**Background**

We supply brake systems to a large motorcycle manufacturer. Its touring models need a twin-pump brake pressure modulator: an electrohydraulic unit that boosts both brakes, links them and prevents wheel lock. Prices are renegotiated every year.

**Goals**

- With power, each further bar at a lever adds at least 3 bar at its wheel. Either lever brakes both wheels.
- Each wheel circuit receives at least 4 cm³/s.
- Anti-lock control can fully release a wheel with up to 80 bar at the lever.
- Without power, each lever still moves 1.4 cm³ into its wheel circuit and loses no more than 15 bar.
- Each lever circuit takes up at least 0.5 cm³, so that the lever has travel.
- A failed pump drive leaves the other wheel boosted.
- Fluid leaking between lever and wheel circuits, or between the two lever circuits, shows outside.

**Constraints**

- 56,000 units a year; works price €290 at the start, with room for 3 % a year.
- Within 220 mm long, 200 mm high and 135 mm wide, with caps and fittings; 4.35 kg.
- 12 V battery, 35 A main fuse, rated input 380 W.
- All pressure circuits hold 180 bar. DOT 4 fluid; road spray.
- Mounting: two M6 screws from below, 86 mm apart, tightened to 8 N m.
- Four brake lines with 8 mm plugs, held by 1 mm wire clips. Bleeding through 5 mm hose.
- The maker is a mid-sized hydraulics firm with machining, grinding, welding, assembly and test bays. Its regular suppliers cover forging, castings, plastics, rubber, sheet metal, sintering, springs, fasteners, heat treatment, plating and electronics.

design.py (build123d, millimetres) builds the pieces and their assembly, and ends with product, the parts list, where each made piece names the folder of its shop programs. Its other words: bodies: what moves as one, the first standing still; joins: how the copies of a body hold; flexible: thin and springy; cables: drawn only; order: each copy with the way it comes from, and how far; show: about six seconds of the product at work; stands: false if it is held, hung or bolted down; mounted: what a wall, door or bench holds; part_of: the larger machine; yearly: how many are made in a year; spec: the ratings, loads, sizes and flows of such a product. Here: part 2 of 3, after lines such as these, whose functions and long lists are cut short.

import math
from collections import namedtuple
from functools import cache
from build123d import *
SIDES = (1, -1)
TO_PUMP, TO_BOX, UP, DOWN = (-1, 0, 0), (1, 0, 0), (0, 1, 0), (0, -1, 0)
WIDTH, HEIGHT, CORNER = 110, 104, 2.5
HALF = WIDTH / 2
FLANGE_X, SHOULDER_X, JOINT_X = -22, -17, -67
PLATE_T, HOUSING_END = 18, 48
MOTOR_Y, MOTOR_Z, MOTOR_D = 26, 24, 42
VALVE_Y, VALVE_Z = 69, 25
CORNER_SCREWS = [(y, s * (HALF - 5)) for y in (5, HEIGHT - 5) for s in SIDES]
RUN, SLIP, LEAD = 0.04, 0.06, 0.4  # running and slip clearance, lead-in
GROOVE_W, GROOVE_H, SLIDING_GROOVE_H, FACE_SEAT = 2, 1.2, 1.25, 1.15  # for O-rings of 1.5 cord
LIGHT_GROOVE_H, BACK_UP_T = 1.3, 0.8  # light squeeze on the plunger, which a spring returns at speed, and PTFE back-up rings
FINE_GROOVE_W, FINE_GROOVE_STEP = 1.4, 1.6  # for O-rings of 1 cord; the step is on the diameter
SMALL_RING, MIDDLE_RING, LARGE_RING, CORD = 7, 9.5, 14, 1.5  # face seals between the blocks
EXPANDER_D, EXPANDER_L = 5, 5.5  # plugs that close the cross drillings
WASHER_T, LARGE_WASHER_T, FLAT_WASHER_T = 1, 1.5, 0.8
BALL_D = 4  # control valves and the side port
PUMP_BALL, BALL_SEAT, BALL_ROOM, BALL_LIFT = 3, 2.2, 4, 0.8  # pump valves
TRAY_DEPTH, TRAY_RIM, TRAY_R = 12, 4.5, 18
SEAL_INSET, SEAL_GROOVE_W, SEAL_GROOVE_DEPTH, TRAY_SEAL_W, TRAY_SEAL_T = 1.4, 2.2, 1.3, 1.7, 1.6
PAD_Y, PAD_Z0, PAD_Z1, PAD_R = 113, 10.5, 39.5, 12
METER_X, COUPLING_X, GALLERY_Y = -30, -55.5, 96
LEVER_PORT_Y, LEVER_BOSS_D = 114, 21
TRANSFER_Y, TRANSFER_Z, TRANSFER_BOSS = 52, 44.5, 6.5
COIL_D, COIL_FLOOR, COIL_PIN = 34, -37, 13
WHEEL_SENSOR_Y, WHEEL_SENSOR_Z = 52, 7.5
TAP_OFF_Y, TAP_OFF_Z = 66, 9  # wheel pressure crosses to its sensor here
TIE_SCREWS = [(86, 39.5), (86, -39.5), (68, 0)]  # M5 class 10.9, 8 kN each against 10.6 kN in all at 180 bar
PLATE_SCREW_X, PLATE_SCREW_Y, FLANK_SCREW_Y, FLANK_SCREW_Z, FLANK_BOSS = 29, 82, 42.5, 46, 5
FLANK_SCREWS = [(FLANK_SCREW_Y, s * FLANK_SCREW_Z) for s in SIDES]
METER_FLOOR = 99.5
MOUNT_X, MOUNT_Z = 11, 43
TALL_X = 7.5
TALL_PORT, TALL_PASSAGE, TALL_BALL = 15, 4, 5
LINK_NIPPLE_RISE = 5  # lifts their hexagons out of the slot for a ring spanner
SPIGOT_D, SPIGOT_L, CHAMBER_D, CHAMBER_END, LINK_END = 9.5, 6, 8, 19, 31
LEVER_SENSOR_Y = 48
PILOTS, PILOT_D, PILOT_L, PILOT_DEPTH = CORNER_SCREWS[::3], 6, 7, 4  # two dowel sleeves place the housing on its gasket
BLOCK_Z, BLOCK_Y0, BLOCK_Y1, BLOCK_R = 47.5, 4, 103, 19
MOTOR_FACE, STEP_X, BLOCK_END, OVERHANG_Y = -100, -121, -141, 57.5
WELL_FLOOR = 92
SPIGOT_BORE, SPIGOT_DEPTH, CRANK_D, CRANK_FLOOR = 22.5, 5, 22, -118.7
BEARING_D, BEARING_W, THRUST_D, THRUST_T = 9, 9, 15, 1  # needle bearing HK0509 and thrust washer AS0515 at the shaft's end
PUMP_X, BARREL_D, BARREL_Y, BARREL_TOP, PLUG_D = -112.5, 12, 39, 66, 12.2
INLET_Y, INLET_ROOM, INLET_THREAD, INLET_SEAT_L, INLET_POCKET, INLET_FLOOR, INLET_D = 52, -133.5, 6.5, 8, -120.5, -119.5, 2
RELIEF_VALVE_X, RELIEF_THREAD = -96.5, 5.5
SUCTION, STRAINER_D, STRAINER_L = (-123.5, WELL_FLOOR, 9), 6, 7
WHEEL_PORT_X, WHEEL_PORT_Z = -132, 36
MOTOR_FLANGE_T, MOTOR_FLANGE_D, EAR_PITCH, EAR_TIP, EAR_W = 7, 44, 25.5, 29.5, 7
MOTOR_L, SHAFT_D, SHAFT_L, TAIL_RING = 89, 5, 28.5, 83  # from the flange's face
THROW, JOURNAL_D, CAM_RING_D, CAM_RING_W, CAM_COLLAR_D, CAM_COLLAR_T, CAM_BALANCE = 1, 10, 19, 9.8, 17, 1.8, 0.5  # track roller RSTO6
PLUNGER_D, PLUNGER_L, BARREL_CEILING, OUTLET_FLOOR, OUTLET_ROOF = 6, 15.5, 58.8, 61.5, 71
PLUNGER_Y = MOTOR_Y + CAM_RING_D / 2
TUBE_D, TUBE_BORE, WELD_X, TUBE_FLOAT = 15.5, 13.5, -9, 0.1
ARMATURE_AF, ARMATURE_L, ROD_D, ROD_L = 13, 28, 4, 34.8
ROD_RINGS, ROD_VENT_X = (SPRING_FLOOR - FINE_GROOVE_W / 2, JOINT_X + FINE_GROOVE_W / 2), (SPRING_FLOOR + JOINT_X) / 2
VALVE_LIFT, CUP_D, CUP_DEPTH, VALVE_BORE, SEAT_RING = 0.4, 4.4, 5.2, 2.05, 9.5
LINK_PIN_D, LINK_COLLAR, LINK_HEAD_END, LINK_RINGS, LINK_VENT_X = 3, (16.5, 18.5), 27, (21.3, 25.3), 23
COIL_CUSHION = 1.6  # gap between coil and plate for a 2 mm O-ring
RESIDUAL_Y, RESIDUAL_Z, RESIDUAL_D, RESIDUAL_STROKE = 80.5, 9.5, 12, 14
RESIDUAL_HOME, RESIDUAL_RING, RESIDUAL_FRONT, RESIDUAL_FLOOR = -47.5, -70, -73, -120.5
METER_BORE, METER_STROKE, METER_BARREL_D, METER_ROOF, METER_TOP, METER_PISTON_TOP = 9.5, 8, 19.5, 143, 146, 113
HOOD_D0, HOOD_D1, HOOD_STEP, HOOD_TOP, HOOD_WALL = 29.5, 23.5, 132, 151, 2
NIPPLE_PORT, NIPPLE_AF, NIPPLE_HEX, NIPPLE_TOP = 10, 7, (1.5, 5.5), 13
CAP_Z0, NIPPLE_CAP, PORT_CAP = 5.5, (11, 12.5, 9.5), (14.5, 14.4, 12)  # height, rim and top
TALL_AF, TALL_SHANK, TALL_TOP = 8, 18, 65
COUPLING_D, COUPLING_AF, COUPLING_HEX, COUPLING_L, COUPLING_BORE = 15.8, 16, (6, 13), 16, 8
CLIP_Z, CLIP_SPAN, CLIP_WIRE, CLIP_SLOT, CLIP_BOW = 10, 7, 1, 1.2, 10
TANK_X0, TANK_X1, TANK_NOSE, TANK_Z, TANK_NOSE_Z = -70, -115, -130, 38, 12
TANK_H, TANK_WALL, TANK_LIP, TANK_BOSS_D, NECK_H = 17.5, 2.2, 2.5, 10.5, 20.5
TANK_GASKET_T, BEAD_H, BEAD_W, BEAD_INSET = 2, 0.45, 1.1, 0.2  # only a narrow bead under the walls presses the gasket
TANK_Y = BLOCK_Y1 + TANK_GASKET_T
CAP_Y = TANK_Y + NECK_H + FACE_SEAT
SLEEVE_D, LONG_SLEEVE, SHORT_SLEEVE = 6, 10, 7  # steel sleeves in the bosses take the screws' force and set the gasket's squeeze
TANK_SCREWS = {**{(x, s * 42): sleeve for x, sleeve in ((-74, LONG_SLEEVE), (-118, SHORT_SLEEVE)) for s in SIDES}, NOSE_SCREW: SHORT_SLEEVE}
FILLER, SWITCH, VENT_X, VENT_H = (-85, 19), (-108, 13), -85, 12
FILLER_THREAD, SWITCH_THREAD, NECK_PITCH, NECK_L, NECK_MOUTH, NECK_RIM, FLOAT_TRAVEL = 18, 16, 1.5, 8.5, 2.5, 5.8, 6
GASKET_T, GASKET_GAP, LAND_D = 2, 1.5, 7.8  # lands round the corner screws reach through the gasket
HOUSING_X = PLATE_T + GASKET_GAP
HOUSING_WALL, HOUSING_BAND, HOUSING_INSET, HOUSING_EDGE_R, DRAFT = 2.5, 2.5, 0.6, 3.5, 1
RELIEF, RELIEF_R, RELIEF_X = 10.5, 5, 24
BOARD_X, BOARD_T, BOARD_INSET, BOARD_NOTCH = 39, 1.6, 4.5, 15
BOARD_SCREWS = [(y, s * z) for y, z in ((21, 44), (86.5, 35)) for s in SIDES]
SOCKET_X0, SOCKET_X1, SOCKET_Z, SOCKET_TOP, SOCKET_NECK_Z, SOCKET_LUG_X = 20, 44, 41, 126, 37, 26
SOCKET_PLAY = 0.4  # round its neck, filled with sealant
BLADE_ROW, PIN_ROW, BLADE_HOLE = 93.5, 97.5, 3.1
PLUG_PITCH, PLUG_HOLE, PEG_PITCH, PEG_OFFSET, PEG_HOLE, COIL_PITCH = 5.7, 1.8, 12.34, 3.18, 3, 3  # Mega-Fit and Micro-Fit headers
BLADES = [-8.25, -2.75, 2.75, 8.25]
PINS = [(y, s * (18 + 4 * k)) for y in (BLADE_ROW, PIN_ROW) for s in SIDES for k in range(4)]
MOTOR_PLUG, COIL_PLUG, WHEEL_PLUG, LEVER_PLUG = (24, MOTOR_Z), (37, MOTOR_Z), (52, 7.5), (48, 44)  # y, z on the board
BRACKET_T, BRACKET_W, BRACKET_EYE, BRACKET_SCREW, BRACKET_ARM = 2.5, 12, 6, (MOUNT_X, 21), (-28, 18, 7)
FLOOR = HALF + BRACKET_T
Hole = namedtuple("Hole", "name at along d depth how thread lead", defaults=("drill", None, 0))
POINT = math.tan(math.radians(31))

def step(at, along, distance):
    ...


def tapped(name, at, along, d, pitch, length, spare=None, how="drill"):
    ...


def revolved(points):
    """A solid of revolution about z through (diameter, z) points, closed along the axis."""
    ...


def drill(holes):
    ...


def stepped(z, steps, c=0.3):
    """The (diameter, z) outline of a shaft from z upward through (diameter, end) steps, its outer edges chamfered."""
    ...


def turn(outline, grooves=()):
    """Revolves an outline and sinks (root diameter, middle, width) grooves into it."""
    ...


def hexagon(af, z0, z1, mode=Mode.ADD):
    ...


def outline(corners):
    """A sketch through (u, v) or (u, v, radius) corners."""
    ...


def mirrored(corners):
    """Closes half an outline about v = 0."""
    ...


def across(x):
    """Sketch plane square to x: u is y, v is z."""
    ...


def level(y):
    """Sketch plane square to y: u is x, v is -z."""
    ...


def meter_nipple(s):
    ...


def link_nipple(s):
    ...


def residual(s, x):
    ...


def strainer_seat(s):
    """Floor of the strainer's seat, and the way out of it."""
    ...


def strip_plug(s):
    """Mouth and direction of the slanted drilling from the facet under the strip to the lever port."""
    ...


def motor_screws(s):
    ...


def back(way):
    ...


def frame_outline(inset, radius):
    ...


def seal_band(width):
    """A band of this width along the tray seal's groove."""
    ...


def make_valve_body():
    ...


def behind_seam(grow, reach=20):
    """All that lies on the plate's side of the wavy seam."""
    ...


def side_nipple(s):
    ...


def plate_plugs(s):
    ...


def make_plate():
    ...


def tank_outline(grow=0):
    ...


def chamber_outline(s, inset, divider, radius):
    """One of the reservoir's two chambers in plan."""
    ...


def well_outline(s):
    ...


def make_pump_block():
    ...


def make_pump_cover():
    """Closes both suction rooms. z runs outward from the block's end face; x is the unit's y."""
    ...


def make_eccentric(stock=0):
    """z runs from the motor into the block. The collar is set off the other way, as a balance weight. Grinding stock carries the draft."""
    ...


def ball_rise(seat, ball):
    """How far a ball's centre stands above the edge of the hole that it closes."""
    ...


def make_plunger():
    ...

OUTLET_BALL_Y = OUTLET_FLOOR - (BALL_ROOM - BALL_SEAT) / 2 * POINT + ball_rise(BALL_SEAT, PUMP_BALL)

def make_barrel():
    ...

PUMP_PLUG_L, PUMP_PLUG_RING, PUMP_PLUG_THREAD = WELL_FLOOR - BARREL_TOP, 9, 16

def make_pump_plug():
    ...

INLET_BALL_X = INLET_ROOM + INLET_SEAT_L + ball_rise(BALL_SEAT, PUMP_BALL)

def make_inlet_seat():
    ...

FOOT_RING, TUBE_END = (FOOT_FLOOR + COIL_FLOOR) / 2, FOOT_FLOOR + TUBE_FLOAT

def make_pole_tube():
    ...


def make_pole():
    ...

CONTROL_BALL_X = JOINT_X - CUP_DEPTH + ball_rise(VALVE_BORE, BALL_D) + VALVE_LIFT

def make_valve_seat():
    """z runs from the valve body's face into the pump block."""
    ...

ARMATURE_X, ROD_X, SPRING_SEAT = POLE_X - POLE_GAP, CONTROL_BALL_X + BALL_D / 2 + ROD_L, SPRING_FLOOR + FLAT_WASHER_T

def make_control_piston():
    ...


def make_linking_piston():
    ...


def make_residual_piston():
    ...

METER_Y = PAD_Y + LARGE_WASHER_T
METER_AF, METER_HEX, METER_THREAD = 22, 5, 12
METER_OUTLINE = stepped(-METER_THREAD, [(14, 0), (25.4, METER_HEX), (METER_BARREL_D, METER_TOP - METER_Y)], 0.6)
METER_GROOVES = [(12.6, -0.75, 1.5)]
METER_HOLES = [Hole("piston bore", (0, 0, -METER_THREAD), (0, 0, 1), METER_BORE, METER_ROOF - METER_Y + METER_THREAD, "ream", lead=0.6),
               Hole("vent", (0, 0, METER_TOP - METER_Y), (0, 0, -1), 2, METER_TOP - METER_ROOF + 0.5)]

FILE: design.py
def make_metering_cylinder():
    with BuildPart() as cylinder:
        turn(METER_OUTLINE, METER_GROOVES)
        hexagon(METER_AF, -METER_THREAD, METER_TOP - METER_Y, Mode.INTERSECT)
        drill(METER_HOLES)
    return cylinder.part


METER_RING = 10
METER_PISTON_OUTLINE = stepped(0, [(4, 3), (METER_BORE - RUN, METER_PISTON_TOP - METER_FLOOR), (5.5, METER_ROOF - METER_STROKE - METER_FLOOR)])
METER_PISTON_GROOVES = [(METER_BORE - 2 * SLIDING_GROOVE_H, METER_RING, GROOVE_W)]


def make_metering_piston():
    with BuildPart() as piston:
        turn(METER_PISTON_OUTLINE, METER_PISTON_GROOVES)
    return piston.part


def make_metering_hood():
    """z is 0 at the pad's top."""
    waist, top, r0, r1, grip = HOOD_STEP - PAD_Y, HOOD_TOP - PAD_Y, HOOD_D0 / 2, HOOD_D1 / 2, METER_BARREL_D / 2 - 0.25
    with BuildPart() as hood:
        with BuildSketch(Plane.XZ) as section:
            with BuildLine():
                Polyline((0, top + 1), (5.2, top + 1), (5.5, top))
                RadiusArc((5.5, top), (r1 - 0.3, top - 3), 9)
                Polyline((r1 - 0.3, top - 3), (r1, waist + 0.5), (r0 - 1.5, waist), (r0 - 0.7, waist - 1), (r0 - 0.5, 10), (r0, 9), (r0, 0),
                         (r0 - HOOD_WALL, 0), (r0 - HOOD_WALL - 0.1, 8), (r0 - HOOD_WALL - 0.7, waist - 3), (grip, waist - 2),
                         (grip, METER_TOP - PAD_Y), (grip - 2, METER_TOP - PAD_Y), (grip - 4, top - HOOD_WALL), (0, top - HOOD_WALL), (0, top + 1))
            make_face()
        revolve(axis=Axis.Z)
        with Locations((0, 0, top + 1)):  # slot and breather
            Box(1.5, 12, 1.6, mode=Mode.SUBTRACT)
            Cylinder(0.7, 8, mode=Mode.SUBTRACT)
    return hood.part


# ---------------------------------------------------------------- nipples and couplings

# z is 0 at the port's face; tightened to 2.5 N m, the cone closes the port's 3 mm drilling
NIPPLE_SEAT = -NIPPLE_PORT - POINT
NIPPLE_BARB = [(7, NIPPLE_HEX[1]), (5.8, NIPPLE_HEX[1]), (5.8, NIPPLE_TOP - 2.5), (4.2, NIPPLE_TOP)]  # for 5 mm hose


def nipple_sizes(rise=0, bore=2):
    """Outline, grooves and holes of a nipple whose hexagon and barb stand higher by rise."""
    head = [(6, NIPPLE_HEX[0]), (7, NIPPLE_HEX[0]), (8, NIPPLE_HEX[0] + 0.4), (8, NIPPLE_HEX[1] - 0.4), *NIPPLE_BARB]
    return ([(1.8, NIPPLE_SEAT - 0.6), (4.2, NIPPLE_SEAT + 0.6), (4.2, -6.5), (4.8, -6.5), (6, -5.9), *[(d, z + rise) for d, z in head]],
            [(4.6, NIPPLE_HEX[1] + 1.5 + rise, 3), (4.6, NIPPLE_HEX[0] - 0.75 + rise, 1.5)],
            [Hole("bore", (0, 0, NIPPLE_TOP + rise), (0, 0, -1), bore, NIPPLE_TOP + rise + 8.2), Hole("cross hole", (2.1, 0, -8), (-1, 0, 0), 1.5, 2.3)])


BLEED_NIPPLE_SIZES, LINK_NIPPLE_SIZES = nipple_sizes(), nipple_sizes(LINK_NIPPLE_RISE, 2.3)


def bleed_screw(profile, grooves, holes):
    with BuildPart() as screw:
        turn(profile, grooves)
        hexagon(NIPPLE_AF, profile[0][1], profile[-1][1], Mode.INTERSECT)
        drill(holes)
    return screw.part


def make_bleed_nipple():
    return bleed_screw(*BLEED_NIPPLE_SIZES)


def make_link_nipple():
    return bleed_screw(*LINK_NIPPLE_SIZES)


def dust_cap(height, rim, top):
    """Its lip snaps into the nipple's neck."""
    with BuildPart() as cap:
        with BuildSketch(Plane.XZ):
            add(outline([(0, height), (0, height - 2.5), (2.9, height - 2.5, 0.6), (2.9, 3), (2.25, 2.4), (2.25, 0.6), (2.9, 0),
                         (rim / 2, 0, 0.6), (rim / 2, 2, 0.6), (rim / 2 - 0.6, 2.6), (top / 2, height, 1.5)]))
        revolve(axis=Axis.Z)
    return cap.part


def make_nipple_cap():
    return dust_cap(*NIPPLE_CAP)


def make_port_cap():
    with BuildPart() as cap:
        add(dust_cap(*PORT_CAP))
        with BuildSketch(Plane.XZ):  # cored out round the lip
            add(outline([(4, 0), (5.7, 0), (5.1, PORT_CAP[0] - 5.5), (4.1, PORT_CAP[0] - 5.5)]))
        revolve(axis=Axis.Z, mode=Mode.SUBTRACT)
    return cap.part


# The tall bleed screw is drilled from both ends and presses a ball on the port's drilling
TALL_THREAD, TALL_RISE = (-9.5, 1.5), TALL_TOP - NIPPLE_TOP
TALL_BALL_Z = ball_rise(TALL_PASSAGE, TALL_BALL) - TALL_PORT - (7 - TALL_PASSAGE) / 2 * POINT
TALL_END = TALL_BALL_Z + ball_rise(TALL_PASSAGE, TALL_BALL)
TALL_STUD = [(5.8, TALL_END), (6.4, TALL_END + 0.3), (6.4, TALL_THREAD[0]), (8, TALL_THREAD[0] + 0.8), (8, TALL_SHANK)]
TALL_STEM = [(7.8, TALL_SHANK), (9.2, TALL_SHANK + 0.7), *[(d, z + TALL_RISE) for d, z in [(9.2, NIPPLE_HEX[1] - 0.6), *NIPPLE_BARB]]]
TALL_GROOVES = nipple_sizes(TALL_RISE)[1][:1]
TALL_HOLES = [Hole("upper bore", (0, 0, TALL_TOP), (0, 0, -1), 3, 34), Hole("lower bore", (0, 0, TALL_END), (0, 0, 1), TALL_PASSAGE, 44),
              Hole("cross hole", (3.2, 0, TALL_END + 2), (-1, 0, 0), 1.5, 2.5)]


def make_tall_bleed_screw():
    with BuildPart() as screw:
        turn(TALL_STEM, TALL_GROOVES)
        hexagon(TALL_AF, 0, TALL_TOP, Mode.INTERSECT)
        turn(TALL_STUD)
        drill(TALL_HOLES)
    return screw.part


# Takes the brake line's 8 mm plug, which spreads the clip's legs in two open slots until they snap into its neck.
# The thread's start is timed to the slots, so that the clip of a tight coupling points where it can be drawn
COUPLING_THREAD = 11
COUPLING_OUTLINE = stepped(-COUPLING_THREAD, [(10, 0), (COUPLING_D, COUPLING_HEX[0]), (18, COUPLING_HEX[1]), (COUPLING_D, COUPLING_L)], 0.6)
COUPLING_GROOVES = [(8.6, -0.75, 1.5), (14, CLIP_Z, 2)]
COUPLING_HOLES = [Hole("line socket", (0, 0, COUPLING_L), (0, 0, -1), COUPLING_BORE, COUPLING_L - 2, "ream", lead=0.6), Hole("bore", (0, 0, -COUPLING_THREAD), (0, 0, 1), 4, COUPLING_THREAD + 2.5)]
CLIP_FLOOR = (CLIP_SPAN - CLIP_WIRE) / 2


def make_coupling():
    with BuildPart() as coupling:
        turn(COUPLING_OUTLINE, COUPLING_GROOVES)
        hexagon(COUPLING_AF, -COUPLING_THREAD, COUPLING_L, Mode.INTERSECT)
        drill(COUPLING_HOLES)
        with Locations(*[(0, s * (CLIP_FLOOR + COUPLING_AF / 2), CLIP_Z) for s in SIDES]):
            Box(2 * COUPLING_AF, COUPLING_AF, CLIP_SLOT, mode=Mode.SUBTRACT)
    return coupling.part


# ---------------------------------------------------------------- reservoir

def tank_arms(width):
    """An arm from each screw's boss into the wall."""
    with BuildSketch() as arms:
        for x, z in TANK_SCREWS:
            root = (min(max(x, TANK_X1 + 4), TANK_X0 - 4), math.copysign(TANK_Z - 4, z)) if z else (TANK_NOSE + 4, 0)
            SlotCenterPoint(((x + root[0]) / 2, (z + root[1]) / 2), (x, z), width)
    return arms.sketch


def tank_foot():
    with BuildSketch() as foot:
        add(tank_outline(TANK_LIP))
        add(tank_arms(TANK_BOSS_D + 0.4))
    return foot.sketch


def tank_bead():
    with BuildPart() as bead:
        extrude(tank_outline(-BEAD_INSET), amount=-BEAD_H, taper=10)
        for s in SIDES:
            extrude(chamber_outline(s, BEAD_INSET + BEAD_W, BEAD_W / 2, 2), amount=-BEAD_H, taper=-10, mode=Mode.SUBTRACT)
    return bead.part


NECKS = [(x, s * z, d) for (x, z), d in ((FILLER, FILLER_THREAD), (SWITCH, SWITCH_THREAD)) for s in SIDES]
NECK_HOLES = [tapped(f"neck M{d}x{NECK_PITCH}", (x, z, NECK_H - NECK_MOUTH), (0, 0, -1), d, NECK_PITCH, NECK_L - NECK_MOUTH + 2 * NECK_PITCH)._replace(lead=0) for x, z, d in NECKS]


def tank_rooms():
    """The two chambers, as the mould's core forms them."""
    with BuildPart() as rooms:
        for s in SIDES:
            extrude(chamber_outline(s, TANK_WALL, 0.6, 2), amount=TANK_H - TANK_WALL, taper=DRAFT)
        fillet(rooms.edges().group_by(Axis.Z)[-1], 0.8)
        for x, z, d in NECKS:
            with Locations((x, z)):
                add(revolved([(d + 4, NECK_H - NECK_L), (d + 4.2, TANK_H)]), mode=Mode.SUBTRACT)
    return rooms.part


def vent_spigot(s):
    return Plane((VENT_X, s * (TANK_Z - 1), VENT_H), z_dir=(0, s, 0))


def reservoir_moulding():
    """x is the unit's; z rises from the gasket."""
    with BuildPart() as tank:
        extrude(tank_outline(), amount=TANK_H, taper=DRAFT)
        fillet(tank.edges().group_by(Axis.Z)[-1], 2.5)
        extrude(tank_foot(), amount=TANK_LIP)
        extrude(Plane.XY.offset(TANK_LIP) * tank_arms(4), amount=SHORT_SLEEVE - TANK_GASKET_T - TANK_LIP - 0.3, taper=DRAFT)  # webs
        add(tank_bead())
        for at, sleeve in TANK_SCREWS.items():
            with Locations(at):
                add(revolved([(TANK_BOSS_D, TANK_LIP), (TANK_BOSS_D - 0.3, sleeve - TANK_GASKET_T)]))
                add(revolved([(SLEEVE_D + 0.2, 0), (SLEEVE_D + 0.4, sleeve - TANK_GASKET_T)]), mode=Mode.SUBTRACT)
        add(tank_rooms(), mode=Mode.SUBTRACT)
        for x, z, d in NECKS:
            with Locations((x, z)):
                add(revolved([(d + NECK_RIM + 0.2, TANK_H - 1), (d + NECK_RIM, NECK_H + FACE_SEAT)]))  # the cap stops on this rim round its O-ring
                add(revolved([(d - NECK_PITCH - 0.3, NECK_H - NECK_L), (d - NECK_PITCH - 0.1, NECK_H - NECK_MOUTH), (d + 0.2, NECK_H - NECK_MOUTH), (d + 0.3, NECK_H),
                              (d + 3.7, NECK_H), (d + 3.8, NECK_H + FACE_SEAT)]), mode=Mode.SUBTRACT)
        with Locations(*map(vent_spigot, SIDES)):
            add(revolved([(5.2, 0), (4.8, 5)]))
            add(revolved([(2, -3), (2.3, 5)]), mode=Mode.SUBTRACT)
    return tank.part


def make_reservoir():
    with BuildPart() as tank:
        add(reservoir_moulding())
        drill(NECK_HOLES)  # tapped after moulding
    return tank.part


def tank_gasket_outline():
    with BuildSketch() as gasket:
        add(tank_foot())
        for s in SIDES:
            add(well_outline(s), mode=Mode.SUBTRACT)
        with Locations(*TANK_SCREWS):
            Circle(SLEEVE_D / 2 + 0.25, mode=Mode.SUBTRACT)
    return gasket.sketch


def make_reservoir_gasket():
    with BuildPart() as gasket:
        extrude(tank_gasket_outline(), amount=TANK_GASKET_T)
    return gasket.part


FILLER_SKIRT, FILLER_HEAD, FILLER_KEY = 10, 3, 8  # 8 mm hexagon key
FILLER_OUTLINE = [(FILLER_THREAD - 1, -FILLER_SKIRT), (FILLER_THREAD - 0.1, 0.5 - FILLER_SKIRT), (FILLER_THREAD + 0.08, 0), (FILLER_THREAD + NECK_RIM, 0), (23.6, FILLER_HEAD - 0.6), (22.4, FILLER_HEAD)]


def make_filler_cap():
    """z is 0 under the head"""
    with BuildPart() as cap:
        turn(FILLER_OUTLINE)  # the thread is chased after moulding
        add(revolved([(FILLER_THREAD - 3.6, -FILLER_SKIRT), (FILLER_THREAD - 3.9, -2)]), mode=Mode.SUBTRACT)
        add(revolved([(FILLER_THREAD - 3.9, -2), (FILLER_THREAD - 4, 0.8)]) - revolved([(11.8, -2), (12, 0.8)]), mode=Mode.SUBTRACT)
        with BuildSketch(Plane.XY.offset(FILLER_HEAD)):
            RegularPolygon(FILLER_KEY / 2 + 0.15, 6, major_radius=False)
        extrude(amount=-3.5, taper=DRAFT, mode=Mode.SUBTRACT)
    return cap.part


# ---------------------------------------------------------------- electronics housing

def corner_prisms(size, radius, x0, x1):
    """The four corner reliefs, which widen toward the closed end."""
    with BuildPart() as prisms:
        with BuildSketch(across(x0)):
            with Locations((HEIGHT / 2, 0)):
                with GridLocations(HEIGHT, WIDTH, 2, 2):
                    RectangleRounded(2 * size, 2 * size, radius)
        extrude(amount=x1 - x0, taper=-DRAFT)
    return prisms.part


def housing_envelope():
    with BuildPart() as envelope:
        extrude(across(HOUSING_X) * frame_outline(HOUSING_INSET, 5), amount=HOUSING_END - HOUSING_X, taper=DRAFT)
        fillet(envelope.edges().group_by(Axis.X)[-1], HOUSING_EDGE_R)
        rim = extrude(across(HOUSING_X) * frame_outline(0, 3.5), amount=HOUSING_END - HOUSING_X, taper=DRAFT, mode=Mode.PRIVATE)
        add(rim & behind_seam(GASKET_GAP + HOUSING_BAND))
        add(corner_prisms(RELIEF, RELIEF_R, RELIEF_X, HOUSING_END + 1), mode=Mode.SUBTRACT)
    return envelope.part


def socket_slot(play=0):
    return outline(mirrored([(PLATE_T, SOCKET_NECK_Z + 1 + play), (BOARD_X + play, SOCKET_NECK_Z + play, 2 + play)]))


def housing_room():
    """The inside, with the slot that the socket slides into"""
    floor = HOUSING_END - HOUSING_WALL
    with BuildPart() as room:
        extrude(across(PLATE_T) * frame_outline(HOUSING_INSET + HOUSING_WALL, 4), amount=floor - PLATE_T, taper=DRAFT)
        add(corner_prisms(RELIEF + HOUSING_WALL, RELIEF_R + HOUSING_WALL, PLATE_T - 1, HOUSING_END), mode=Mode.SUBTRACT)
        fillet([e for e in room.edges() if e.bounding_box().size.X > 20 and min(e.center().Y, HEIGHT - e.center().Y, HALF - abs(e.center().Z)) < 4], 1.5)
        fillet(room.edges().group_by(Axis.X)[-1], 1)
        with Locations(*[Plane((BOARD_X + BOARD_T, y, z), z_dir=TO_BOX) for y, z in BOARD_SCREWS]):
            add(revolved([(6.4, 0), (7, floor - BOARD_X)]), mode=Mode.SUBTRACT)
        extrude(level(HEIGHT - 5) * socket_slot(), amount=6)
    return room.part


HOUSING_HOLES = [tapped("board screw M3", (BOARD_X + BOARD_T, y, z), TO_BOX, 3, 0.5, 4.4, 0.9) for y, z in BOARD_SCREWS]
HOUSING_HOLES += [Hole("pilot", (PLATE_T, y, z), TO_BOX, PILOT_D + 0.1, PILOT_L - PILOT_DEPTH + 0.3) for y, z in PILOTS]


def housing_casting():
    with BuildPart() as casting:
        add(housing_envelope())
        add(housing_room(), mode=Mode.SUBTRACT)
        add(behind_seam(GASKET_GAP), mode=Mode.SUBTRACT)
        with Locations(*[Plane((0, y, z), z_dir=TO_BOX) for y, z in CORNER_SCREWS]):
            add(revolved([(LAND_D - 0.2, PLATE_T), (LAND_D, HOUSING_X)]))
            add(revolved([(4.8, PLATE_T), (4.7, HOUSING_X), (5.1, RELIEF_X)]), mode=Mode.SUBTRACT)
    return casting.part


def make_housing():
    with BuildPart() as housing:
        add(housing_casting())
        drill(HOUSING_HOLES)
    return housing.part


def make_housing_gasket():
    rim = HOUSING_INSET + HOUSING_WALL
    with BuildPart() as gasket:
        with BuildSketch(across(0)):
            add(frame_outline(0.2, 4))
            add(outline(mirrored([(rim + 0.6, HALF - 12), (12, HALF - 12, 4), (12, HALF - rim + 0.8), (HEIGHT - 12, HALF - rim + 0.8),
                                  (HEIGHT - 12, HALF - 12, 4), (HEIGHT - rim - 0.6, HALF - 12)])), mode=Mode.SUBTRACT)
            with Locations(*CORNER_SCREWS):
                Circle(LAND_D / 2 + 0.05, mode=Mode.SUBTRACT)
        extrude(amount=HOUSING_END)
        add(behind_seam(GASKET_T), mode=Mode.INTERSECT)
        add(behind_seam(0), mode=Mode.SUBTRACT)
    return gasket.part


def make_tray_seal():
    """x is the unit's y"""
    with BuildPart() as seal:
        extrude(seal_band(TRAY_SEAL_W), amount=TRAY_SEAL_T)
        fillet(seal.edges().group_by(Axis.Z)[-1], 0.7)
    return seal.part


def board_corners():
    y0, y1, z = BOARD_INSET, HEIGHT - BOARD_INSET, HALF - BOARD_INSET
    return mirrored([(y0, HALF - BOARD_NOTCH), (BOARD_NOTCH, HALF - BOARD_NOTCH, 5), (BOARD_NOTCH, z), (HEIGHT - BOARD_NOTCH, z),
                     (HEIGHT - BOARD_NOTCH, HALF - BOARD_NOTCH, 5), (y1, HALF - BOARD_NOTCH)])


def make_board():
    """x is the unit's y; the parts stand toward the plate"""
    with BuildPart() as board:
        with BuildSketch():
            add(outline(board_corners()))
            with Locations(*BOARD_SCREWS):
                Circle(1.6, mode=Mode.SUBTRACT)
            with Locations(*[(BLADE_ROW, z) for z in BLADES]):
                Circle(BLADE_HOLE / 2, mode=Mode.SUBTRACT)
            with Locations(*[(MOTOR_PLUG[0], s * MOTOR_PLUG[1]) for s in SIDES]):
                with GridLocations(0, PLUG_PITCH, 1, 2):
                    Circle(PLUG_HOLE / 2, mode=Mode.SUBTRACT)
                with Locations((0, PEG_OFFSET)):
                    with GridLocations(PEG_PITCH, 0, 2, 1):
                        Circle(PEG_HOLE / 2, mode=Mode.SUBTRACT)
        extrude(amount=BOARD_T)
    return board.part


def bracket_outline():
    x0, x1, (arm_x, arm_y, arm_w) = MOUNT_X - BRACKET_W / 2, MOUNT_X + BRACKET_W / 2, BRACKET_ARM
    top = BRACKET_SCREW[1] + BRACKET_W / 2
    return outline([(x0 - 3, -BRACKET_T), (x1, -BRACKET_T), (x1, top, 5), (x0 - 3, top, 3), (x0 - 3, arm_y + arm_w / 2, 2), (arm_x, arm_y + arm_w / 2, 1.5),
                    (arm_x, arm_y - arm_w / 2, 1.5), (x0 - 3, arm_y - arm_w / 2, 3)])


def make_bracket():
    """One of the unit's mounting screws clamps its eye, so it is of metal. z rises from its outer face."""
    eye, r = FLOOR - MOUNT_Z, BRACKET_W / 2
    with BuildPart() as bracket:
        extrude(bracket_outline(), amount=BRACKET_T)  # leg, and an arm to tie the harness to
        with BuildSketch(Plane.XZ):
            add(outline([(MOUNT_X - r, BRACKET_T), (MOUNT_X + r, BRACKET_T), (MOUNT_X + r - 0.3, eye + r, r - 0.5), (MOUNT_X - r + 0.3, eye + r, r - 0.5)]))
            with Locations((MOUNT_X, eye)):
                Circle(BRACKET_EYE / 2 + 0.1, mode=Mode.SUBTRACT)
        plate = extrude(amount=BRACKET_T, mode=Mode.PRIVATE)
        add(plate.split(Plane((0, 0, BRACKET_T), z_dir=(0, 1, math.tan(math.radians(0.6)))), Keep.BOTTOM))
        with Locations(BRACKET_SCREW):
            add(revolved([(6.8, 0), (3.2, 1.8), (3.2, BRACKET_T)]), mode=Mode.SUBTRACT)
    return bracket.part


# ---------------------------------------------------------------- springs

def on_ball(outer, wire):
    """How far from a ball's centre the end of a spring stands that sits on it."""
    return ball_rise(outer - 2 * wire, PUMP_BALL)


STAINLESS, SPRING_STEEL = "stainless steel 304", "spring steel"
Spring = namedtuple("Spring", "wire outer coils free fitted material", defaults=(STAINLESS,))
INLET_SPRING_X, OUTLET_SPRING_Y = INLET_BALL_X + on_ball(2.6, 0.18), OUTLET_BALL_Y + on_ball(2.9, 0.2)
SPRINGS = {
    "Plunger spring": Spring(0.7, 5.7, 6, 13, BARREL_CEILING - PLUNGER_Y - PLUNGER_L, SPRING_STEEL),
    "Inlet spring": Spring(0.18, 2.6, 4, 4.3, INLET_FLOOR - INLET_SPRING_X),  # opens at 0.14 bar of suction; the fluid passes between its coils
    "Outlet spring": Spring(0.2, 2.9, 12, 9, OUTLET_ROOF - OUTLET_SPRING_Y),  # opens at 0.12 bar
    "Control spring": Spring(0.6, 8, 7, 29.5, ARMATURE_X - ARMATURE_L - SPRING_SEAT),  # 6 N
    "Linking spring": Spring(0.7, 6.4, 5, 15.8, LINK_COLLAR[0] - SPIGOT_L),  # 12 N
    "Residual spring": Spring(1.5, 11.2, 16.5, 67, RESIDUAL_FRONT - RESIDUAL_FLOOR, SPRING_STEEL),  # 67 to 115 N
    "Metering spring": Spring(1.5, 9.2, 10, 31.5, METER_ROOF - METER_PISTON_TOP),  # gives way from 2 to 13 bar
}


def make_spring(name):
    spring = SPRINGS[name]
    with BuildPart() as coil:
        with BuildSketch():
            Circle(spring.outer / 2)
            Circle(spring.outer / 2 - spring.wire, mode=Mode.SUBTRACT)
        extrude(amount=spring.fitted)
    return coil.part


def make_plunger_spring():
    return make_spring("Plunger spring")


def make_inlet_spring():
    return make_spring("Inlet spring")


def make_outlet_spring():
    return make_spring("Outlet spring")


def make_control_spring():
    return make_spring("Control spring")


def make_linking_spring():
    return make_spring("Linking spring")


def make_residual_spring():
    return make_spring("Residual spring")


def make_metering_spring():
    return make_spring("Metering spring")


# ---------------------------------------------------------------- bought units

# The motor's z runs from the flange's face toward its tail; its ears lie on x
MOTOR_SEAM, MOTOR_DIMPLE = 85, 53
TERMINAL_PITCH, TERMINAL_H = 22, 4


def make_motor_flange():
    r, half = MOTOR_FLANGE_D / 2, EAR_W / 2
    touch = math.atan2(half, EAR_TIP) + math.acos(r / math.hypot(EAR_TIP, half))
    x, y = r * math.cos(touch), r * math.sin(touch)
    with BuildPart() as flange:
        with BuildSketch():
            Circle(r)
            add(outline(mirrored([(EAR_TIP, half), (x, y), (-x, y), (-EAR_TIP, half)])))
            with GridLocations(2 * EAR_PITCH, 0, 2, 1):
                Circle(2.2, mode=Mode.SUBTRACT)
        extrude(amount=MOTOR_FLANGE_T)
        root = SPIGOT_BORE - 2 * GROOVE_H  # register with its O-ring groove
        turn([(SPIGOT_BORE - 1, -SPIGOT_DEPTH), (SPIGOT_BORE - SLIP, 0.5 - SPIGOT_DEPTH), (SPIGOT_BORE - SLIP, -3.5), (root, -3.5), (root, -1.5), (SPIGOT_BORE - SLIP, -1.5), (SPIGOT_BORE - SLIP, 0)])
        add(revolved([(15, -SPIGOT_DEPTH), (15, 0), (SHAFT_D + RUN, 0), (SHAFT_D + RUN, MOTOR_FLANGE_T)]), mode=Mode.SUBTRACT)
    return flange.part


def make_motor_can():
    with BuildPart() as can:
        turn([(MOTOR_D, MOTOR_FLANGE_T), (MOTOR_D, MOTOR_L - 1), (MOTOR_D - 2, MOTOR_L), (16, MOTOR_L), (15, MOTOR_L + 3)], [(39, TAIL_RING, 2.7)])
        add(revolved([(38, MOTOR_FLANGE_T), (38, 20), (29, 20), (29, 58), (36, 58), (36, 79), (SHAFT_D + RUN, 79), (SHAFT_D + RUN, MOTOR_L)]), mode=Mode.SUBTRACT)
        with Locations((0, 0, MOTOR_FLANGE_T)):  # staking notches and the seam of the rolled can
            with PolarLocations(MOTOR_D / 2, 2, MOTOR_SEAM):
                Box(2, 10, 3.6, mode=Mode.SUBTRACT)
            with PolarLocations(MOTOR_D / 2, 1, MOTOR_SEAM - 4):
                Box(0.5, 0.3, -MOTOR_FACE + FLANGE_X - MOTOR_FLANGE_T, align=(Align.CENTER, Align.CENTER, Align.MIN), mode=Mode.SUBTRACT)
        with Locations((-MOTOR_D / 2 - 0.5, 0, MOTOR_DIMPLE)):  # punched stop for the magnets
            Sphere(1.3, mode=Mode.SUBTRACT)
        with Locations((0, 0, MOTOR_L)):  # terminals
            with PolarLocations(TERMINAL_PITCH / 2, 2):
                Box(0.8, 4.8, TERMINAL_H, align=(Align.CENTER, Align.CENTER, Align.MIN))
    return can.part


def make_motor_armature():
    with BuildPart() as armature:  # shaft, windings, 30 mm stack and commutator
        turn([(SHAFT_D - 1, -SHAFT_L), (SHAFT_D, 0.5 - SHAFT_L), (SHAFT_D, MOTOR_FLANGE_T + 0.1), (8, MOTOR_FLANGE_T + 0.1), (8, 15), (23, 16), (25, 24), (28, 24), (28, 54), (25, 54), (23, 62),
              (13, 63), (13, 76), (8, 76), (8, 78.9), (SHAFT_D, 78.9), (SHAFT_D, MOTOR_L - 1)])
    return armature.part


def make_coil():
    """z is the unit's x; the lead points along x"""
    with BuildPart() as coil:
        turn(stepped(COIL_FLOOR, [(COIL_D, -4), (20.5, -COIL_CUSHION)], 0.5))
        with Locations((-COIL_PIN, 0, COIL_FLOOR)):
            Cylinder(1.9, 6)
        with Locations((COIL_D / 2 + 2, 0, -7)):
            Box(7, 8, 5)
        Cylinder(TUBE_D / 2 + 0.05, 100, mode=Mode.SUBTRACT)
    return coil.part


SENSOR_L, SENSOR_THREAD = 12, 6


def make_pressure_sensor():
    with BuildPart() as sensor:
        turn([(7, -SENSOR_THREAD), (8, 0.5 - SENSOR_THREAD), (8, 0), (10.5, 0), (10.5, SENSOR_L - 0.5), (9.5, SENSOR_L)])
        hexagon(11, 0, 4)
        drill([Hole("port", (0, 0, -SENSOR_THREAD), (0, 0, 1), 2, 5)])
    return sensor.part

def make_socket():
    """The main connector, in the unit's frame."""
    shroud = lambda inset: outline(mirrored([(SOCKET_X0 + inset, SOCKET_Z - inset, 9 - inset), (SOCKET_X1 - inset, SOCKET_Z - inset, 9 - inset)]))
    with BuildPart() as socket:
        extrude(level(HEIGHT) * shroud(0), amount=SOCKET_TOP - HEIGHT)
        extrude(level(HEIGHT + 3) * shroud(1.6), amount=SOCKET_TOP - HEIGHT, mode=Mode.SUBTRACT)
        extrude(level(HEIGHT + 3) * shroud(4), amount=1)  # island that carries the contacts, with a slot for the plug's guide
        with BuildSketch(level(HEIGHT + 2)):
            with Locations(((SOCKET_X0 + SOCKET_X1) / 2, 0)):
                SlotOverall(12, 3, rotation=90)
        extrude(amount=2, mode=Mode.SUBTRACT)
        with BuildSketch(across(SOCKET_LUG_X)):  # lug for the plug's latch
            add(outline([(SOCKET_TOP - 0.5, 1.2 - SOCKET_Z), (SOCKET_TOP - 3.5, -SOCKET_Z - 2.5), (SOCKET_TOP - 6, -SOCKET_Z - 2.5), (SOCKET_TOP - 6, 1.2 - SOCKET_Z)]))
        extrude(amount=3)
        with BuildSketch(level(HEIGHT - 5)):  # neck, and below it a narrower block that reaches the board
            add(socket_slot(-SOCKET_PLAY))
            with Locations((HOUSING_X, 0)):
                Rectangle(40, WIDTH, align=(Align.MIN, Align.CENTER), mode=Mode.INTERSECT)
        extrude(amount=5)
        with BuildSketch(level(BLADE_ROW - 2.5)):
            with Locations((RELIEF_X + 2, 0)):
                Rectangle(BOARD_X - RELIEF_X - 2, 64, align=(Align.MIN, Align.CENTER))
        extrude(amount=HEIGHT - BLADE_ROW - 2.5)
        add(make_socket_contacts(), mode=Mode.SUBTRACT)
    return socket.part


def make_socket_sealant():
    """Fills the play between the socket's neck and the housing's slot"""
    with BuildPart() as sealant:
        with BuildSketch(level(HEIGHT - HOUSING_INSET - HOUSING_WALL)):
            add(socket_slot())
            add(socket_slot(-SOCKET_PLAY), mode=Mode.SUBTRACT)
            with Locations((HOUSING_X, 0)):
                Rectangle(40, WIDTH, align=(Align.MIN, Align.CENTER), mode=Mode.INTERSECT)
        extrude(amount=HOUSING_WALL)
    return sealant.part


def make_socket_contacts():
    """Four power blades and sixteen signal pins, moulded into the socket"""
    rows = {BLADE_ROW: 28.5, PIN_ROW: 35.5}
    with BuildPart() as contacts:
        with BuildSketch(level(HEIGHT + 1)):
            with Locations(((SOCKET_X0 + SOCKET_X1) / 2, 0)):
                RectangleRounded(12, 66, 3)
        extrude(amount=0.5)
        with BuildSketch(level(HEIGHT + 1)):
            with Locations(*[(rows[BLADE_ROW], z) for z in BLADES]):
                Rectangle(0.8, 2.8)
            with Locations(*[(rows[y], z) for y, z in PINS]):
                Rectangle(0.7, 1)
        extrude(amount=12)
    return contacts.part


# The front sensors' plugs have a spare fourth pole, so that they do not fit the rear sockets
LEAD_PLUGS = {"Motor connector": (8.7, 12.2, 22), "Coil connector": (6.7, 7.4, 17), "Sensor connector": (4.25, 7, 7.3), "Front sensor connector": (4.25, 8.25, 7.3)}
SENSOR_PLUGS = {1: "Sensor connector", -1: "Front sensor connector"}


def make_connector(name):
    w, length, h = LEAD_PLUGS[name]
    with BuildPart() as pair:
        Box(w, length, 0.6 * h, align=(Align.CENTER, Align.CENTER, Align.MIN))
        Box(w - 1.2, length - 1.2, h, align=(Align.CENTER, Align.CENTER, Align.MIN))
        with Locations((w / 2 - 0.6, 0, 0)):
            Box(1.2, 1.5, h - 1, align=(Align.CENTER, Align.CENTER, Align.MIN))
    return pair.part


FLOAT_Z, FLOAT_L, SWITCH_L = -26, 8, 9.5


def make_level_switch():
    """Reed switch in a stem, with its two-pin socket; z is 0 under the flange"""
    roof = FLOAT_Z + FLOAT_L + FLOAT_TRAVEL
    with BuildPart() as switch:
        turn([(8, FLOAT_Z - 1.5), (8, FLOAT_Z), (5, FLOAT_Z), (5, roof), (8, roof), (8, -SWITCH_L), (SWITCH_THREAD, -SWITCH_L), (SWITCH_THREAD, 0), (22, 0), (22, 2.5)])
        with BuildSketch(Plane.XY.offset(2.5)):
            RectangleRounded(15, 11, 3)
            RectangleRounded(12.6, 8.6, 2, mode=Mode.SUBTRACT)
        extrude(amount=11)
        with GridLocations(5, 0, 2, 1):
            Box(1.5, 0.8, 9, align=(Align.CENTER, Align.CENTER, Align.MIN))
    return switch.part


def make_ring(bore, outside, width):
    with BuildPart() as ring:
        with BuildSketch():
            Circle(outside / 2)
            Circle(bore / 2, mode=Mode.SUBTRACT)
        extrude(amount=width)
    return ring.part


def make_relief_valve():
    """z is 0 at its sealing face; it blows off through the side holes into the reservoir"""
    with BuildPart() as valve:
        turn([(7, -RELIEF_THREAD), (8, 0.5 - RELIEF_THREAD), (8, 15.5), (7, 16)])
        hexagon(10, 0, 4)
        drill([Hole("inlet", (0, 0, -RELIEF_THREAD), (0, 0, 1), 2.5, 6), Hole("outlet", (4, 0, 6), (-1, 0, 0), 2, 8)])
    return valve.part


def make_strainer():
    with BuildPart() as strainer:
        turn(stepped(0, [(STRAINER_D, STRAINER_L + 2)]))
        add(revolved([(STRAINER_D - 1, 0), (STRAINER_D - 1, STRAINER_L + 1.5)]), mode=Mode.SUBTRACT)
        with PolarLocations(1.6, 6):
            Cylinder(0.65, 3 * STRAINER_L, mode=Mode.SUBTRACT)
    return strainer.part


def make_pilot():
    with BuildPart() as sleeve:
        turn(stepped(0, [(PILOT_D, PILOT_L)], LEAD))
        Cylinder(2.15, 2 * PILOT_L, mode=Mode.SUBTRACT)
    return sleeve.part


def make_shaft_seal():
    with BuildPart() as seal:
        turn(stepped(0, [(15, 5)]))
        add(revolved([(12, 0), (12, 3.5), (8.5, 3.5), (7.5, 0.8), (5.6, 0.8), (SHAFT_D, 1.3), (SHAFT_D, 2), (6.5, 5)]), mode=Mode.SUBTRACT)
    return seal.part


def make_roller(d, length):
    with BuildPart() as roller:
        turn(stepped(0, [(d, length)]))
    return roller.part


def make_ball(d):
    with BuildPart() as ball:
        Sphere(d / 2)
    return ball.part


def make_expander():
    """A sleeve that its ball has spread; z is 0 at the mouth and runs into the hole."""
    with BuildPart() as plug:
        turn([(EXPANDER_D, 0.2), (EXPANDER_D, EXPANDER_L)])
        add(revolved([(3.9, 0), (3.9, 2.6)]), mode=Mode.SUBTRACT)
        with Locations((0, 0, 2.6)):
            Sphere(2)
    return plug.part


def make_o_ring(bore, cord):
    with BuildPart() as ring:
        Torus((bore + cord) / 2, cord / 2)
    return ring.part


def make_screw(d, length, head, height, key, crown=0.3):
    with BuildPart() as screw:
        turn([(0.77 * d, -length), (d, 0.12 * d - length), (d, 0), (head, 0), (head, height - crown), (head - 2 * crown, height)])
        hexagon(key, 0.45 * height, height, Mode.SUBTRACT)
    return screw.part


def make_countersunk_screw():
    with BuildPart() as screw:
        turn([(2.3, -8), (3, -7.6), (3, -1.86), (6.72, 0)])
        hexagon(2, -1.1, 0, Mode.SUBTRACT)
    return screw.part


def make_set_screw():
    with BuildPart() as screw:
        turn([(4.6, -6), (6, -5.3), (6, 0)])
        hexagon(3, -3, 0, Mode.SUBTRACT)
    return screw.part


def make_clip():
    """A wave in each leg on either side of the coupling keeps it there; its flared tips lead it on."""
    r = CLIP_SPAN / 2
    leg = [(-CLIP_BOW, r), (-9.2, r), (-7.9, r - 0.75), (-6.6, r), (6.6, r), (7.9, r - 0.75), (CLIP_BOW, r + 0.6)]
    with BuildPart() as clip:
        with BuildLine() as path:
            for s in SIDES:
                FilletPolyline(*[(x, s * y) for x, y in leg], radius=1.5)
            ThreePointArc((-CLIP_BOW, r), (-CLIP_BOW - r, 0), (-CLIP_BOW, -r))
        wire = path.wire()
        with BuildSketch(Plane(wire @ 0, z_dir=wire % 0)):
            Circle(CLIP_WIRE / 2)
        sweep(path=wire)
    return clip.part


# ---------------------------------------------------------------- places

def world(at):
    return [at[0], at[1], at[2] + FLOOR]


def place(at, z_dir=(0, 0, 1), x_dir=None):
    """A piece's origin at a point of the unit, its z along z_dir."""
    return Plane(world(at), x_dir or ((0, 1, 0) if abs(z_dir[0]) == 1 else (1, 0, 0) if z_dir[0] == 0 else (0, z_dir[2], -z_dir[1])), z_dir).location


def on_motor(s, x, z_dir=TO_PUMP, x_dir=None):
    return place((x, MOTOR_Y, s * MOTOR_Z), z_dir, x_dir)


def on_valve(s, x, z_dir=TO_PUMP, x_dir=None):
    return place((x, VALVE_Y, s * VALVE_Z), z_dir, x_dir)


def on_residual(s, x):
    return place(residual(s, x), TO_PUMP)


def on_pump(s, y):
    return place((PUMP_X, y, s * MOTOR_Z), UP, TO_PUMP)


def on_inlet(s, x):
    return place((x, INLET_Y, s * MOTOR_Z), TO_BOX)


def on_meter(s, y):
    return place((METER_X, y, s * VALVE_Z), UP)


def on_tank(s, spot, rise=0):
    return place((spot[0], CAP_Y + rise, s * spot[1]), UP)


def on_sleeve(x, z, rise=0):
    return place((x, BLOCK_Y1 + TANK_SCREWS[x, z] + rise, z), UP)


def on_board(s, spot):
    return place((BOARD_X, spot[0], s * spot[1]), TO_PUMP)


UNIT, OUT = place((0, 0, 0)), (0, 0, 1)
CAM_X = PUMP_X + CAM_RING_W / 2
RING_X = FACE_SEAT / 2
LINK_NIPPLES, NIPPLES = [*map(link_nipple, SIDES)], [*map(meter_nipple, SIDES), side_nipple(1)]
TALL_PORTS = [(TALL_X, HEIGHT, s * VALVE_Z) for s in SIDES]
BARBS = [*[(step(at, UP, TALL_RISE), UP) for at in TALL_PORTS], *[(step(at, out, LINK_NIPPLE_RISE), out) for at, out in LINK_NIPPLES], *NIPPLES]
SIDE_BALL = NIPPLE_SEAT + ball_rise(3, BALL_D)  # the lower side port is shut by a ball and a set screw
# Each line port, and the way that its clip is drawn out
PORTS = [*[((COUPLING_X, LEVER_PORT_Y, s * VALVE_Z), (0, 0, s)) for s in SIDES], *[((WHEEL_PORT_X, BLOCK_Y1, s * WHEEL_PORT_Z), TO_PUMP) for s in SIDES]]
LONG_BOSSES, SHORT_BOSSES = [[at for at in TANK_SCREWS if TANK_SCREWS[at] == sleeve] for sleeve in (LONG_SLEEVE, SHORT_SLEEVE)]
EXPANDERS = [*map(strip_plug, SIDES), *[((JOINT_X, GALLERY_Y, s * VALVE_Z), TO_BOX) for s in SIDES], *plate_plugs(1), *plate_plugs(-1)]
SENSORS = [*[(-TRAY_DEPTH, WHEEL_SENSOR_Y, s * WHEEL_SENSOR_Z) for s in SIDES], *[(PLATE_T, LEVER_SENSOR_Y, s * VALVE_Z) for s in SIDES]]

if __name__ == "__main__":
    ring_7, ring_14 = make_o_ring(SMALL_RING, CORD), make_o_ring(LARGE_RING, CORD)
    copies = lambda piece, places: [at * piece for at in places]
    pair = lambda piece, at: copies(piece, map(at, SIDES))
    ears = lambda s: on_motor(s, MOTOR_FACE, TO_BOX, (0, 1, s))
    ball, pump_ball, link_ring = make_ball(BALL_D), make_ball(PUMP_BALL), make_o_ring(ROD_D - FINE_GROOVE_STEP, 1)
    back_up = lambda d, h: make_ring(d + RUN, d + 2 * h, BACK_UP_T)
    assembly = Compound(children=[
        UNIT * make_pump_block(),  # Pump block-1
        UNIT * make_valve_body(),  # Valve body-1
        UNIT * make_plate(),  # Intermediate plate-1
        UNIT * make_housing(),  # Electronics housing-1
        UNIT * make_housing_gasket(),  # Housing gasket-1
        place((-SEAL_GROOVE_DEPTH, 0, 0), TO_BOX) * make_tray_seal(),  # Tray seal-1
        place((BLOCK_END, 0, 0), TO_PUMP) * make_pump_cover(),  # Pump cover-1
        place((0, 0, -FLOOR)) * make_bracket(),  # Bracket-1
        place((MOUNT_X, -BRACKET_T, MOUNT_Z), UP) * make_ring(BRACKET_EYE + 0.2, BRACKET_W, BRACKET_T),  # Mounting spacer-1
        *pair(make_motor_flange(), ears),  # Motor flange
        *pair(make_motor_can(), lambda s: on_motor(s, MOTOR_FACE, TO_BOX, OUT)),  # Motor can
        *pair(make_motor_armature(), ears),  # Motor armature
        *pair(make_shaft_seal(), lambda s: on_motor(s, MOTOR_FACE - SPIGOT_DEPTH, TO_BOX)),  # Shaft seal
        *pair(make_eccentric(), lambda s: on_motor(s, CAM_X + CAM_COLLAR_T + 0.05, TO_PUMP, (0, 0, 1))),  # Eccentric
        *pair(make_ring(JOURNAL_D + RUN, CAM_RING_D, CAM_RING_W), lambda s: place((CAM_X, MOTOR_Y, s * MOTOR_Z + THROW), TO_PUMP)),  # Needle bearing
        *pair(make_ring(SHAFT_D + 0.1, THRUST_D, THRUST_T), lambda s: on_motor(s, CRANK_FLOOR, TO_BOX)),  # Thrust washer
        *pair(make_ring(SHAFT_D + RUN, BEARING_D, BEARING_W), lambda s: on_motor(s, CRANK_FLOOR - LEAD)),  # Shaft bearing
        *pair(make_plunger(), lambda s: on_pump(s, PLUNGER_Y)),  # Plunger
        *pair(back_up(PLUNGER_D, LIGHT_GROOVE_H), lambda s: on_pump(s, BARREL_Y)),  # Plunger back-up ring
        *pair(make_plunger_spring(), lambda s: on_pump(s, PLUNGER_Y + PLUNGER_L)),  # Plunger spring
        *pair(make_barrel(), lambda s: on_pump(s, BARREL_Y)),  # Pump barrel
        *pair(pump_ball, lambda s: on_pump(s, OUTLET_BALL_Y)),  # Outlet ball
        *pair(make_outlet_spring(), lambda s: on_pump(s, OUTLET_SPRING_Y)),  # Outlet spring
        *pair(make_pump_plug(), lambda s: on_pump(s, BARREL_TOP)),  # Pump plug
        *pair(make_inlet_seat(), lambda s: on_inlet(s, INLET_ROOM)),  # Inlet seat
        *pair(pump_ball, lambda s: on_inlet(s, INLET_BALL_X)),  # Inlet ball
        *pair(make_inlet_spring(), lambda s: on_inlet(s, INLET_SPRING_X)),  # Inlet spring
        *pair(make_strainer(), lambda s: place(*strainer_seat(s))),  # Strainer
        *pair(make_relief_valve(), lambda s: place((RELIEF_VALVE_X, WELL_FLOOR, s * RESIDUAL_Z), UP)),  # Relief valve
        *pair(make_residual_piston(), lambda s: on_residual(s, RESIDUAL_HOME)),  # Residual piston
        *pair(make_residual_spring(), lambda s: on_residual(s, RESIDUAL_FRONT)),  # Residual spring
        *pair(back_up(RESIDUAL_D, GROOVE_H), lambda s: on_residual(s, JOINT_X + BACK_UP_T)),  # Residual back-up ring
        *pair(make_valve_seat(), lambda s: on_valve(s, JOINT_X)),  # Valve seat
        *pair(make_control_piston(), lambda s: on_valve(s, ARMATURE_X)),  # Control piston
        *pair(make_roller(ROD_D, ROD_L), lambda s: on_valve(s, ROD_X)),  # Control rod
        *pair(ball, lambda s: on_valve(s, CONTROL_BALL_X)),  # Control ball
        *pair(make_control_spring(), lambda s: on_valve(s, ARMATURE_X - ARMATURE_L)),  # Control spring
        *pair(make_ring(4.3, 9, FLAT_WASHER_T), lambda s: on_valve(s, SPRING_SEAT)),  # Rod washer
        *pair(make_pole_tube(), lambda s: on_valve(s, 0, TO_BOX)),  # Pole tube
        *pair(make_pole(), lambda s: on_valve(s, 0, TO_BOX)),  # Pole
        *pair(make_coil(), lambda s: on_valve(s, 0, TO_BOX, DOWN)),  # Coil
        *pair(make_linking_piston(), lambda s: on_valve(s, 0, TO_BOX)),  # Linking piston
        *pair(make_linking_spring(), lambda s: on_valve(s, SPIGOT_L, TO_BOX)),  # Linking spring
        *pair(make_metering_cylinder(), lambda s: on_meter(s, METER_Y)),  # Metering cylinder
        *pair(make_metering_piston(), lambda s: on_meter(s, METER_FLOOR)),  # Metering piston
        *pair(make_metering_spring(), lambda s: on_meter(s, METER_PISTON_TOP)),  # Metering spring
        *pair(make_metering_hood(), lambda s: on_meter(s, PAD_Y)),  # Metering hood
        *pair(make_ring(14.2, 18, LARGE_WASHER_T), lambda s: on_meter(s, PAD_Y)),  # Cylinder washer
        *copies(make_tall_bleed_screw(), [place(at, UP) for at in TALL_PORTS]),  # Tall bleed screw
        *copies(make_ball(TALL_BALL), [place(step(at, UP, TALL_BALL_Z)) for at in TALL_PORTS]),  # Bleed ball
        *copies(make_bleed_nipple(), [place(*n) for n in NIPPLES]),  # Bleed nipple
        *copies(make_link_nipple(), [place(*n) for n in LINK_NIPPLES]),  # Link nipple
        *copies(make_nipple_cap(), [place(step(at, out, CAP_Z0), out) for at, out in BARBS[:-1]]),  # Nipple cap
        place(step(*side_nipple(1), CAP_Z0)) * make_port_cap(),  # Port cap-1
        place(step(*side_nipple(-1), SIDE_BALL)) * ball,  # Side ball-1
        place(step(*side_nipple(-1), SIDE_BALL + BALL_D / 2 + 6), (0, 0, -1)) * make_set_screw(),  # Side plug-1
        *copies(make_coupling(), [place(step(at, UP, WASHER_T), UP, back(out)) for at, out in PORTS]),  # Line coupling
        *copies(make_ring(10.2, 14, WASHER_T), [place(at, UP) for at, _ in PORTS]),  # Coupling washer
        *copies(make_clip(), [place(step(at, UP, WASHER_T + CLIP_Z), UP, back(out)) for at, out in PORTS]),  # Coupling clip
        *pair(make_screw(8, 10, 13, 8, 6, 0.8), lambda s: on_valve(s, BLOCK_END - WASHER_T)),  # Gallery plug
        *pair(make_ring(8.2, 11.5, WASHER_T), lambda s: on_valve(s, BLOCK_END)),  # Plug washer
        *copies(make_expander(), [place(*plug) for plug in EXPANDERS]),  # Expander plug
        place((0, TANK_Y, 0), UP) * make_reservoir(),  # Reservoir-1
        place((0, BLOCK_Y1, 0), UP) * make_reservoir_gasket(),  # Reservoir gasket-1
        *pair(make_filler_cap(), lambda s: on_tank(s, FILLER)),  # Filler cap
        *pair(make_level_switch(), lambda s: on_tank(s, SWITCH)),  # Level switch
        *pair(make_ring(5.4, 14, FLOAT_L), lambda s: on_tank(s, SWITCH, FLOAT_Z)),  # Float
        place((BOARD_X + BOARD_T, 0, 0), TO_PUMP) * make_board(),  # Control board-1
        UNIT * make_socket(),  # Main socket-1
        UNIT * make_socket_contacts(),  # Socket contacts-1
        UNIT * make_socket_sealant(),  # Socket sealant-1
        *copies(make_pressure_sensor(), [place(at, TO_BOX) for at in SENSORS]),  # Pressure sensor
        *pair(make_connector("Motor connector"), lambda s: on_board(s, MOTOR_PLUG)),  # Motor connector
        *pair(make_connector("Coil connector"), lambda s: on_board(s, COIL_PLUG)),  # Coil connector
        *copies(make_connector("Sensor connector"), [on_board(1, spot) for spot in (WHEEL_PLUG, LEVER_PLUG)]),  # Sensor connector
        *copies(make_connector("Front sensor connector"), [on_board(-1, spot) for spot in (WHEEL_PLUG, LEVER_PLUG)]),  # Front sensor connector
        *copies(make_o_ring(ROD_D, 1), [on_valve(s, x) for x in ROD_RINGS for s in SIDES]),  # Rod O-ring
        *pair(link_ring, lambda s: on_valve(s, LINK_RINGS[0])),  # Linking O-ring
        *pair(link_ring, lambda s: on_valve(s, LINK_RINGS[1])),  # Cross O-ring
        *pair(make_o_ring(5.5, CORD), lambda s: on_valve(s, JOINT_X - SEAT_RING)),  # Seat O-ring
        *pair(make_o_ring(RESIDUAL_D, CORD), lambda s: on_residual(s, JOINT_X + BACK_UP_T + GROOVE_W / 2)),  # Lever O-ring
        *pair(make_o_ring(MIDDLE_RING, CORD), lambda s: on_residual(s, RESIDUAL_RING)),  # Residual O-ring
        *pair(make_o_ring(PLUNGER_D, CORD), lambda s: on_pump(s, BARREL_Y + BACK_UP_T + GROOVE_W / 2)),  # Plunger O-ring
        *pair(make_o_ring(TUBE_D, 2), lambda s: on_valve(s, -COIL_CUSHION / 2)),  # Coil O-ring
        *pair(ring_7, lambda s: on_meter(s, METER_FLOOR + METER_RING)),  # Metering O-ring
        *pair(ring_7, lambda s: on_valve(s, SPIGOT_L / 2)),  # Spigot O-ring
        *pair(ring_7, lambda s: place((JOINT_X - RING_X, TAP_OFF_Y, s * TAP_OFF_Z), TO_BOX)),  # Passage O-ring
        *pair(ring_7, lambda s: place((-RING_X, TRANSFER_Y, s * TRANSFER_Z), TO_BOX)),  # Passage O-ring
        *pair(make_o_ring(MIDDLE_RING, CORD), lambda s: on_pump(s, BARREL_TOP + PUMP_PLUG_RING)),  # Plug O-ring
        *pair(make_o_ring(15, CORD), lambda s: on_valve(s, FOOT_RING)),  # Foot O-ring
        *pair(make_o_ring(MIDDLE_RING, CORD), lambda s: on_valve(s, JOINT_X - RING_X)),  # Return O-ring
        *pair(ring_14, lambda s: on_inlet(s, BLOCK_END + RING_X)),  # Face O-ring
        *pair(make_o_ring(20, CORD), lambda s: on_motor(s, MOTOR_FACE - SPIGOT_DEPTH / 2)),  # Register O-ring
        *pair(make_o_ring(FILLER_THREAD, CORD), lambda s: on_tank(s, FILLER, -RING_X)),  # Cap O-ring
        *pair(make_o_ring(SWITCH_THREAD, CORD), lambda s: on_tank(s, SWITCH, -RING_X)),  # Switch O-ring
        *pair(make_o_ring(39, 2), lambda s: on_motor(s, MOTOR_FACE + TAIL_RING)),  # Tail O-ring
        *copies(make_screw(4, 16, 7, 2.8, 2.5), [place((MOTOR_FACE + MOTOR_FLANGE_T, y, z), TO_BOX) for s in SIDES for y, z in motor_screws(s)]),  # Motor screw
        *copies(make_screw(5, 65, 8.5, 5, 4, 0.5), [place((-TRAY_DEPTH, y, z), TO_BOX) for y, z in TIE_SCREWS]),  # Tie screw
        place((PLATE_SCREW_X, PLATE_SCREW_Y, 0), TO_BOX) * make_screw(6, 40, 10, 6, 5, 0.6),  # Plate screw-1
        *copies(make_screw(5, 30, 8.5, 5, 4, 0.5), [place((PLATE_T, y, z), TO_BOX) for y, z in FLANK_SCREWS]),  # Flank screw
        *copies(make_pilot(), [place((PLATE_T - PILOT_DEPTH, y, z), TO_BOX) for y, z in PILOTS]),  # Pilot sleeve
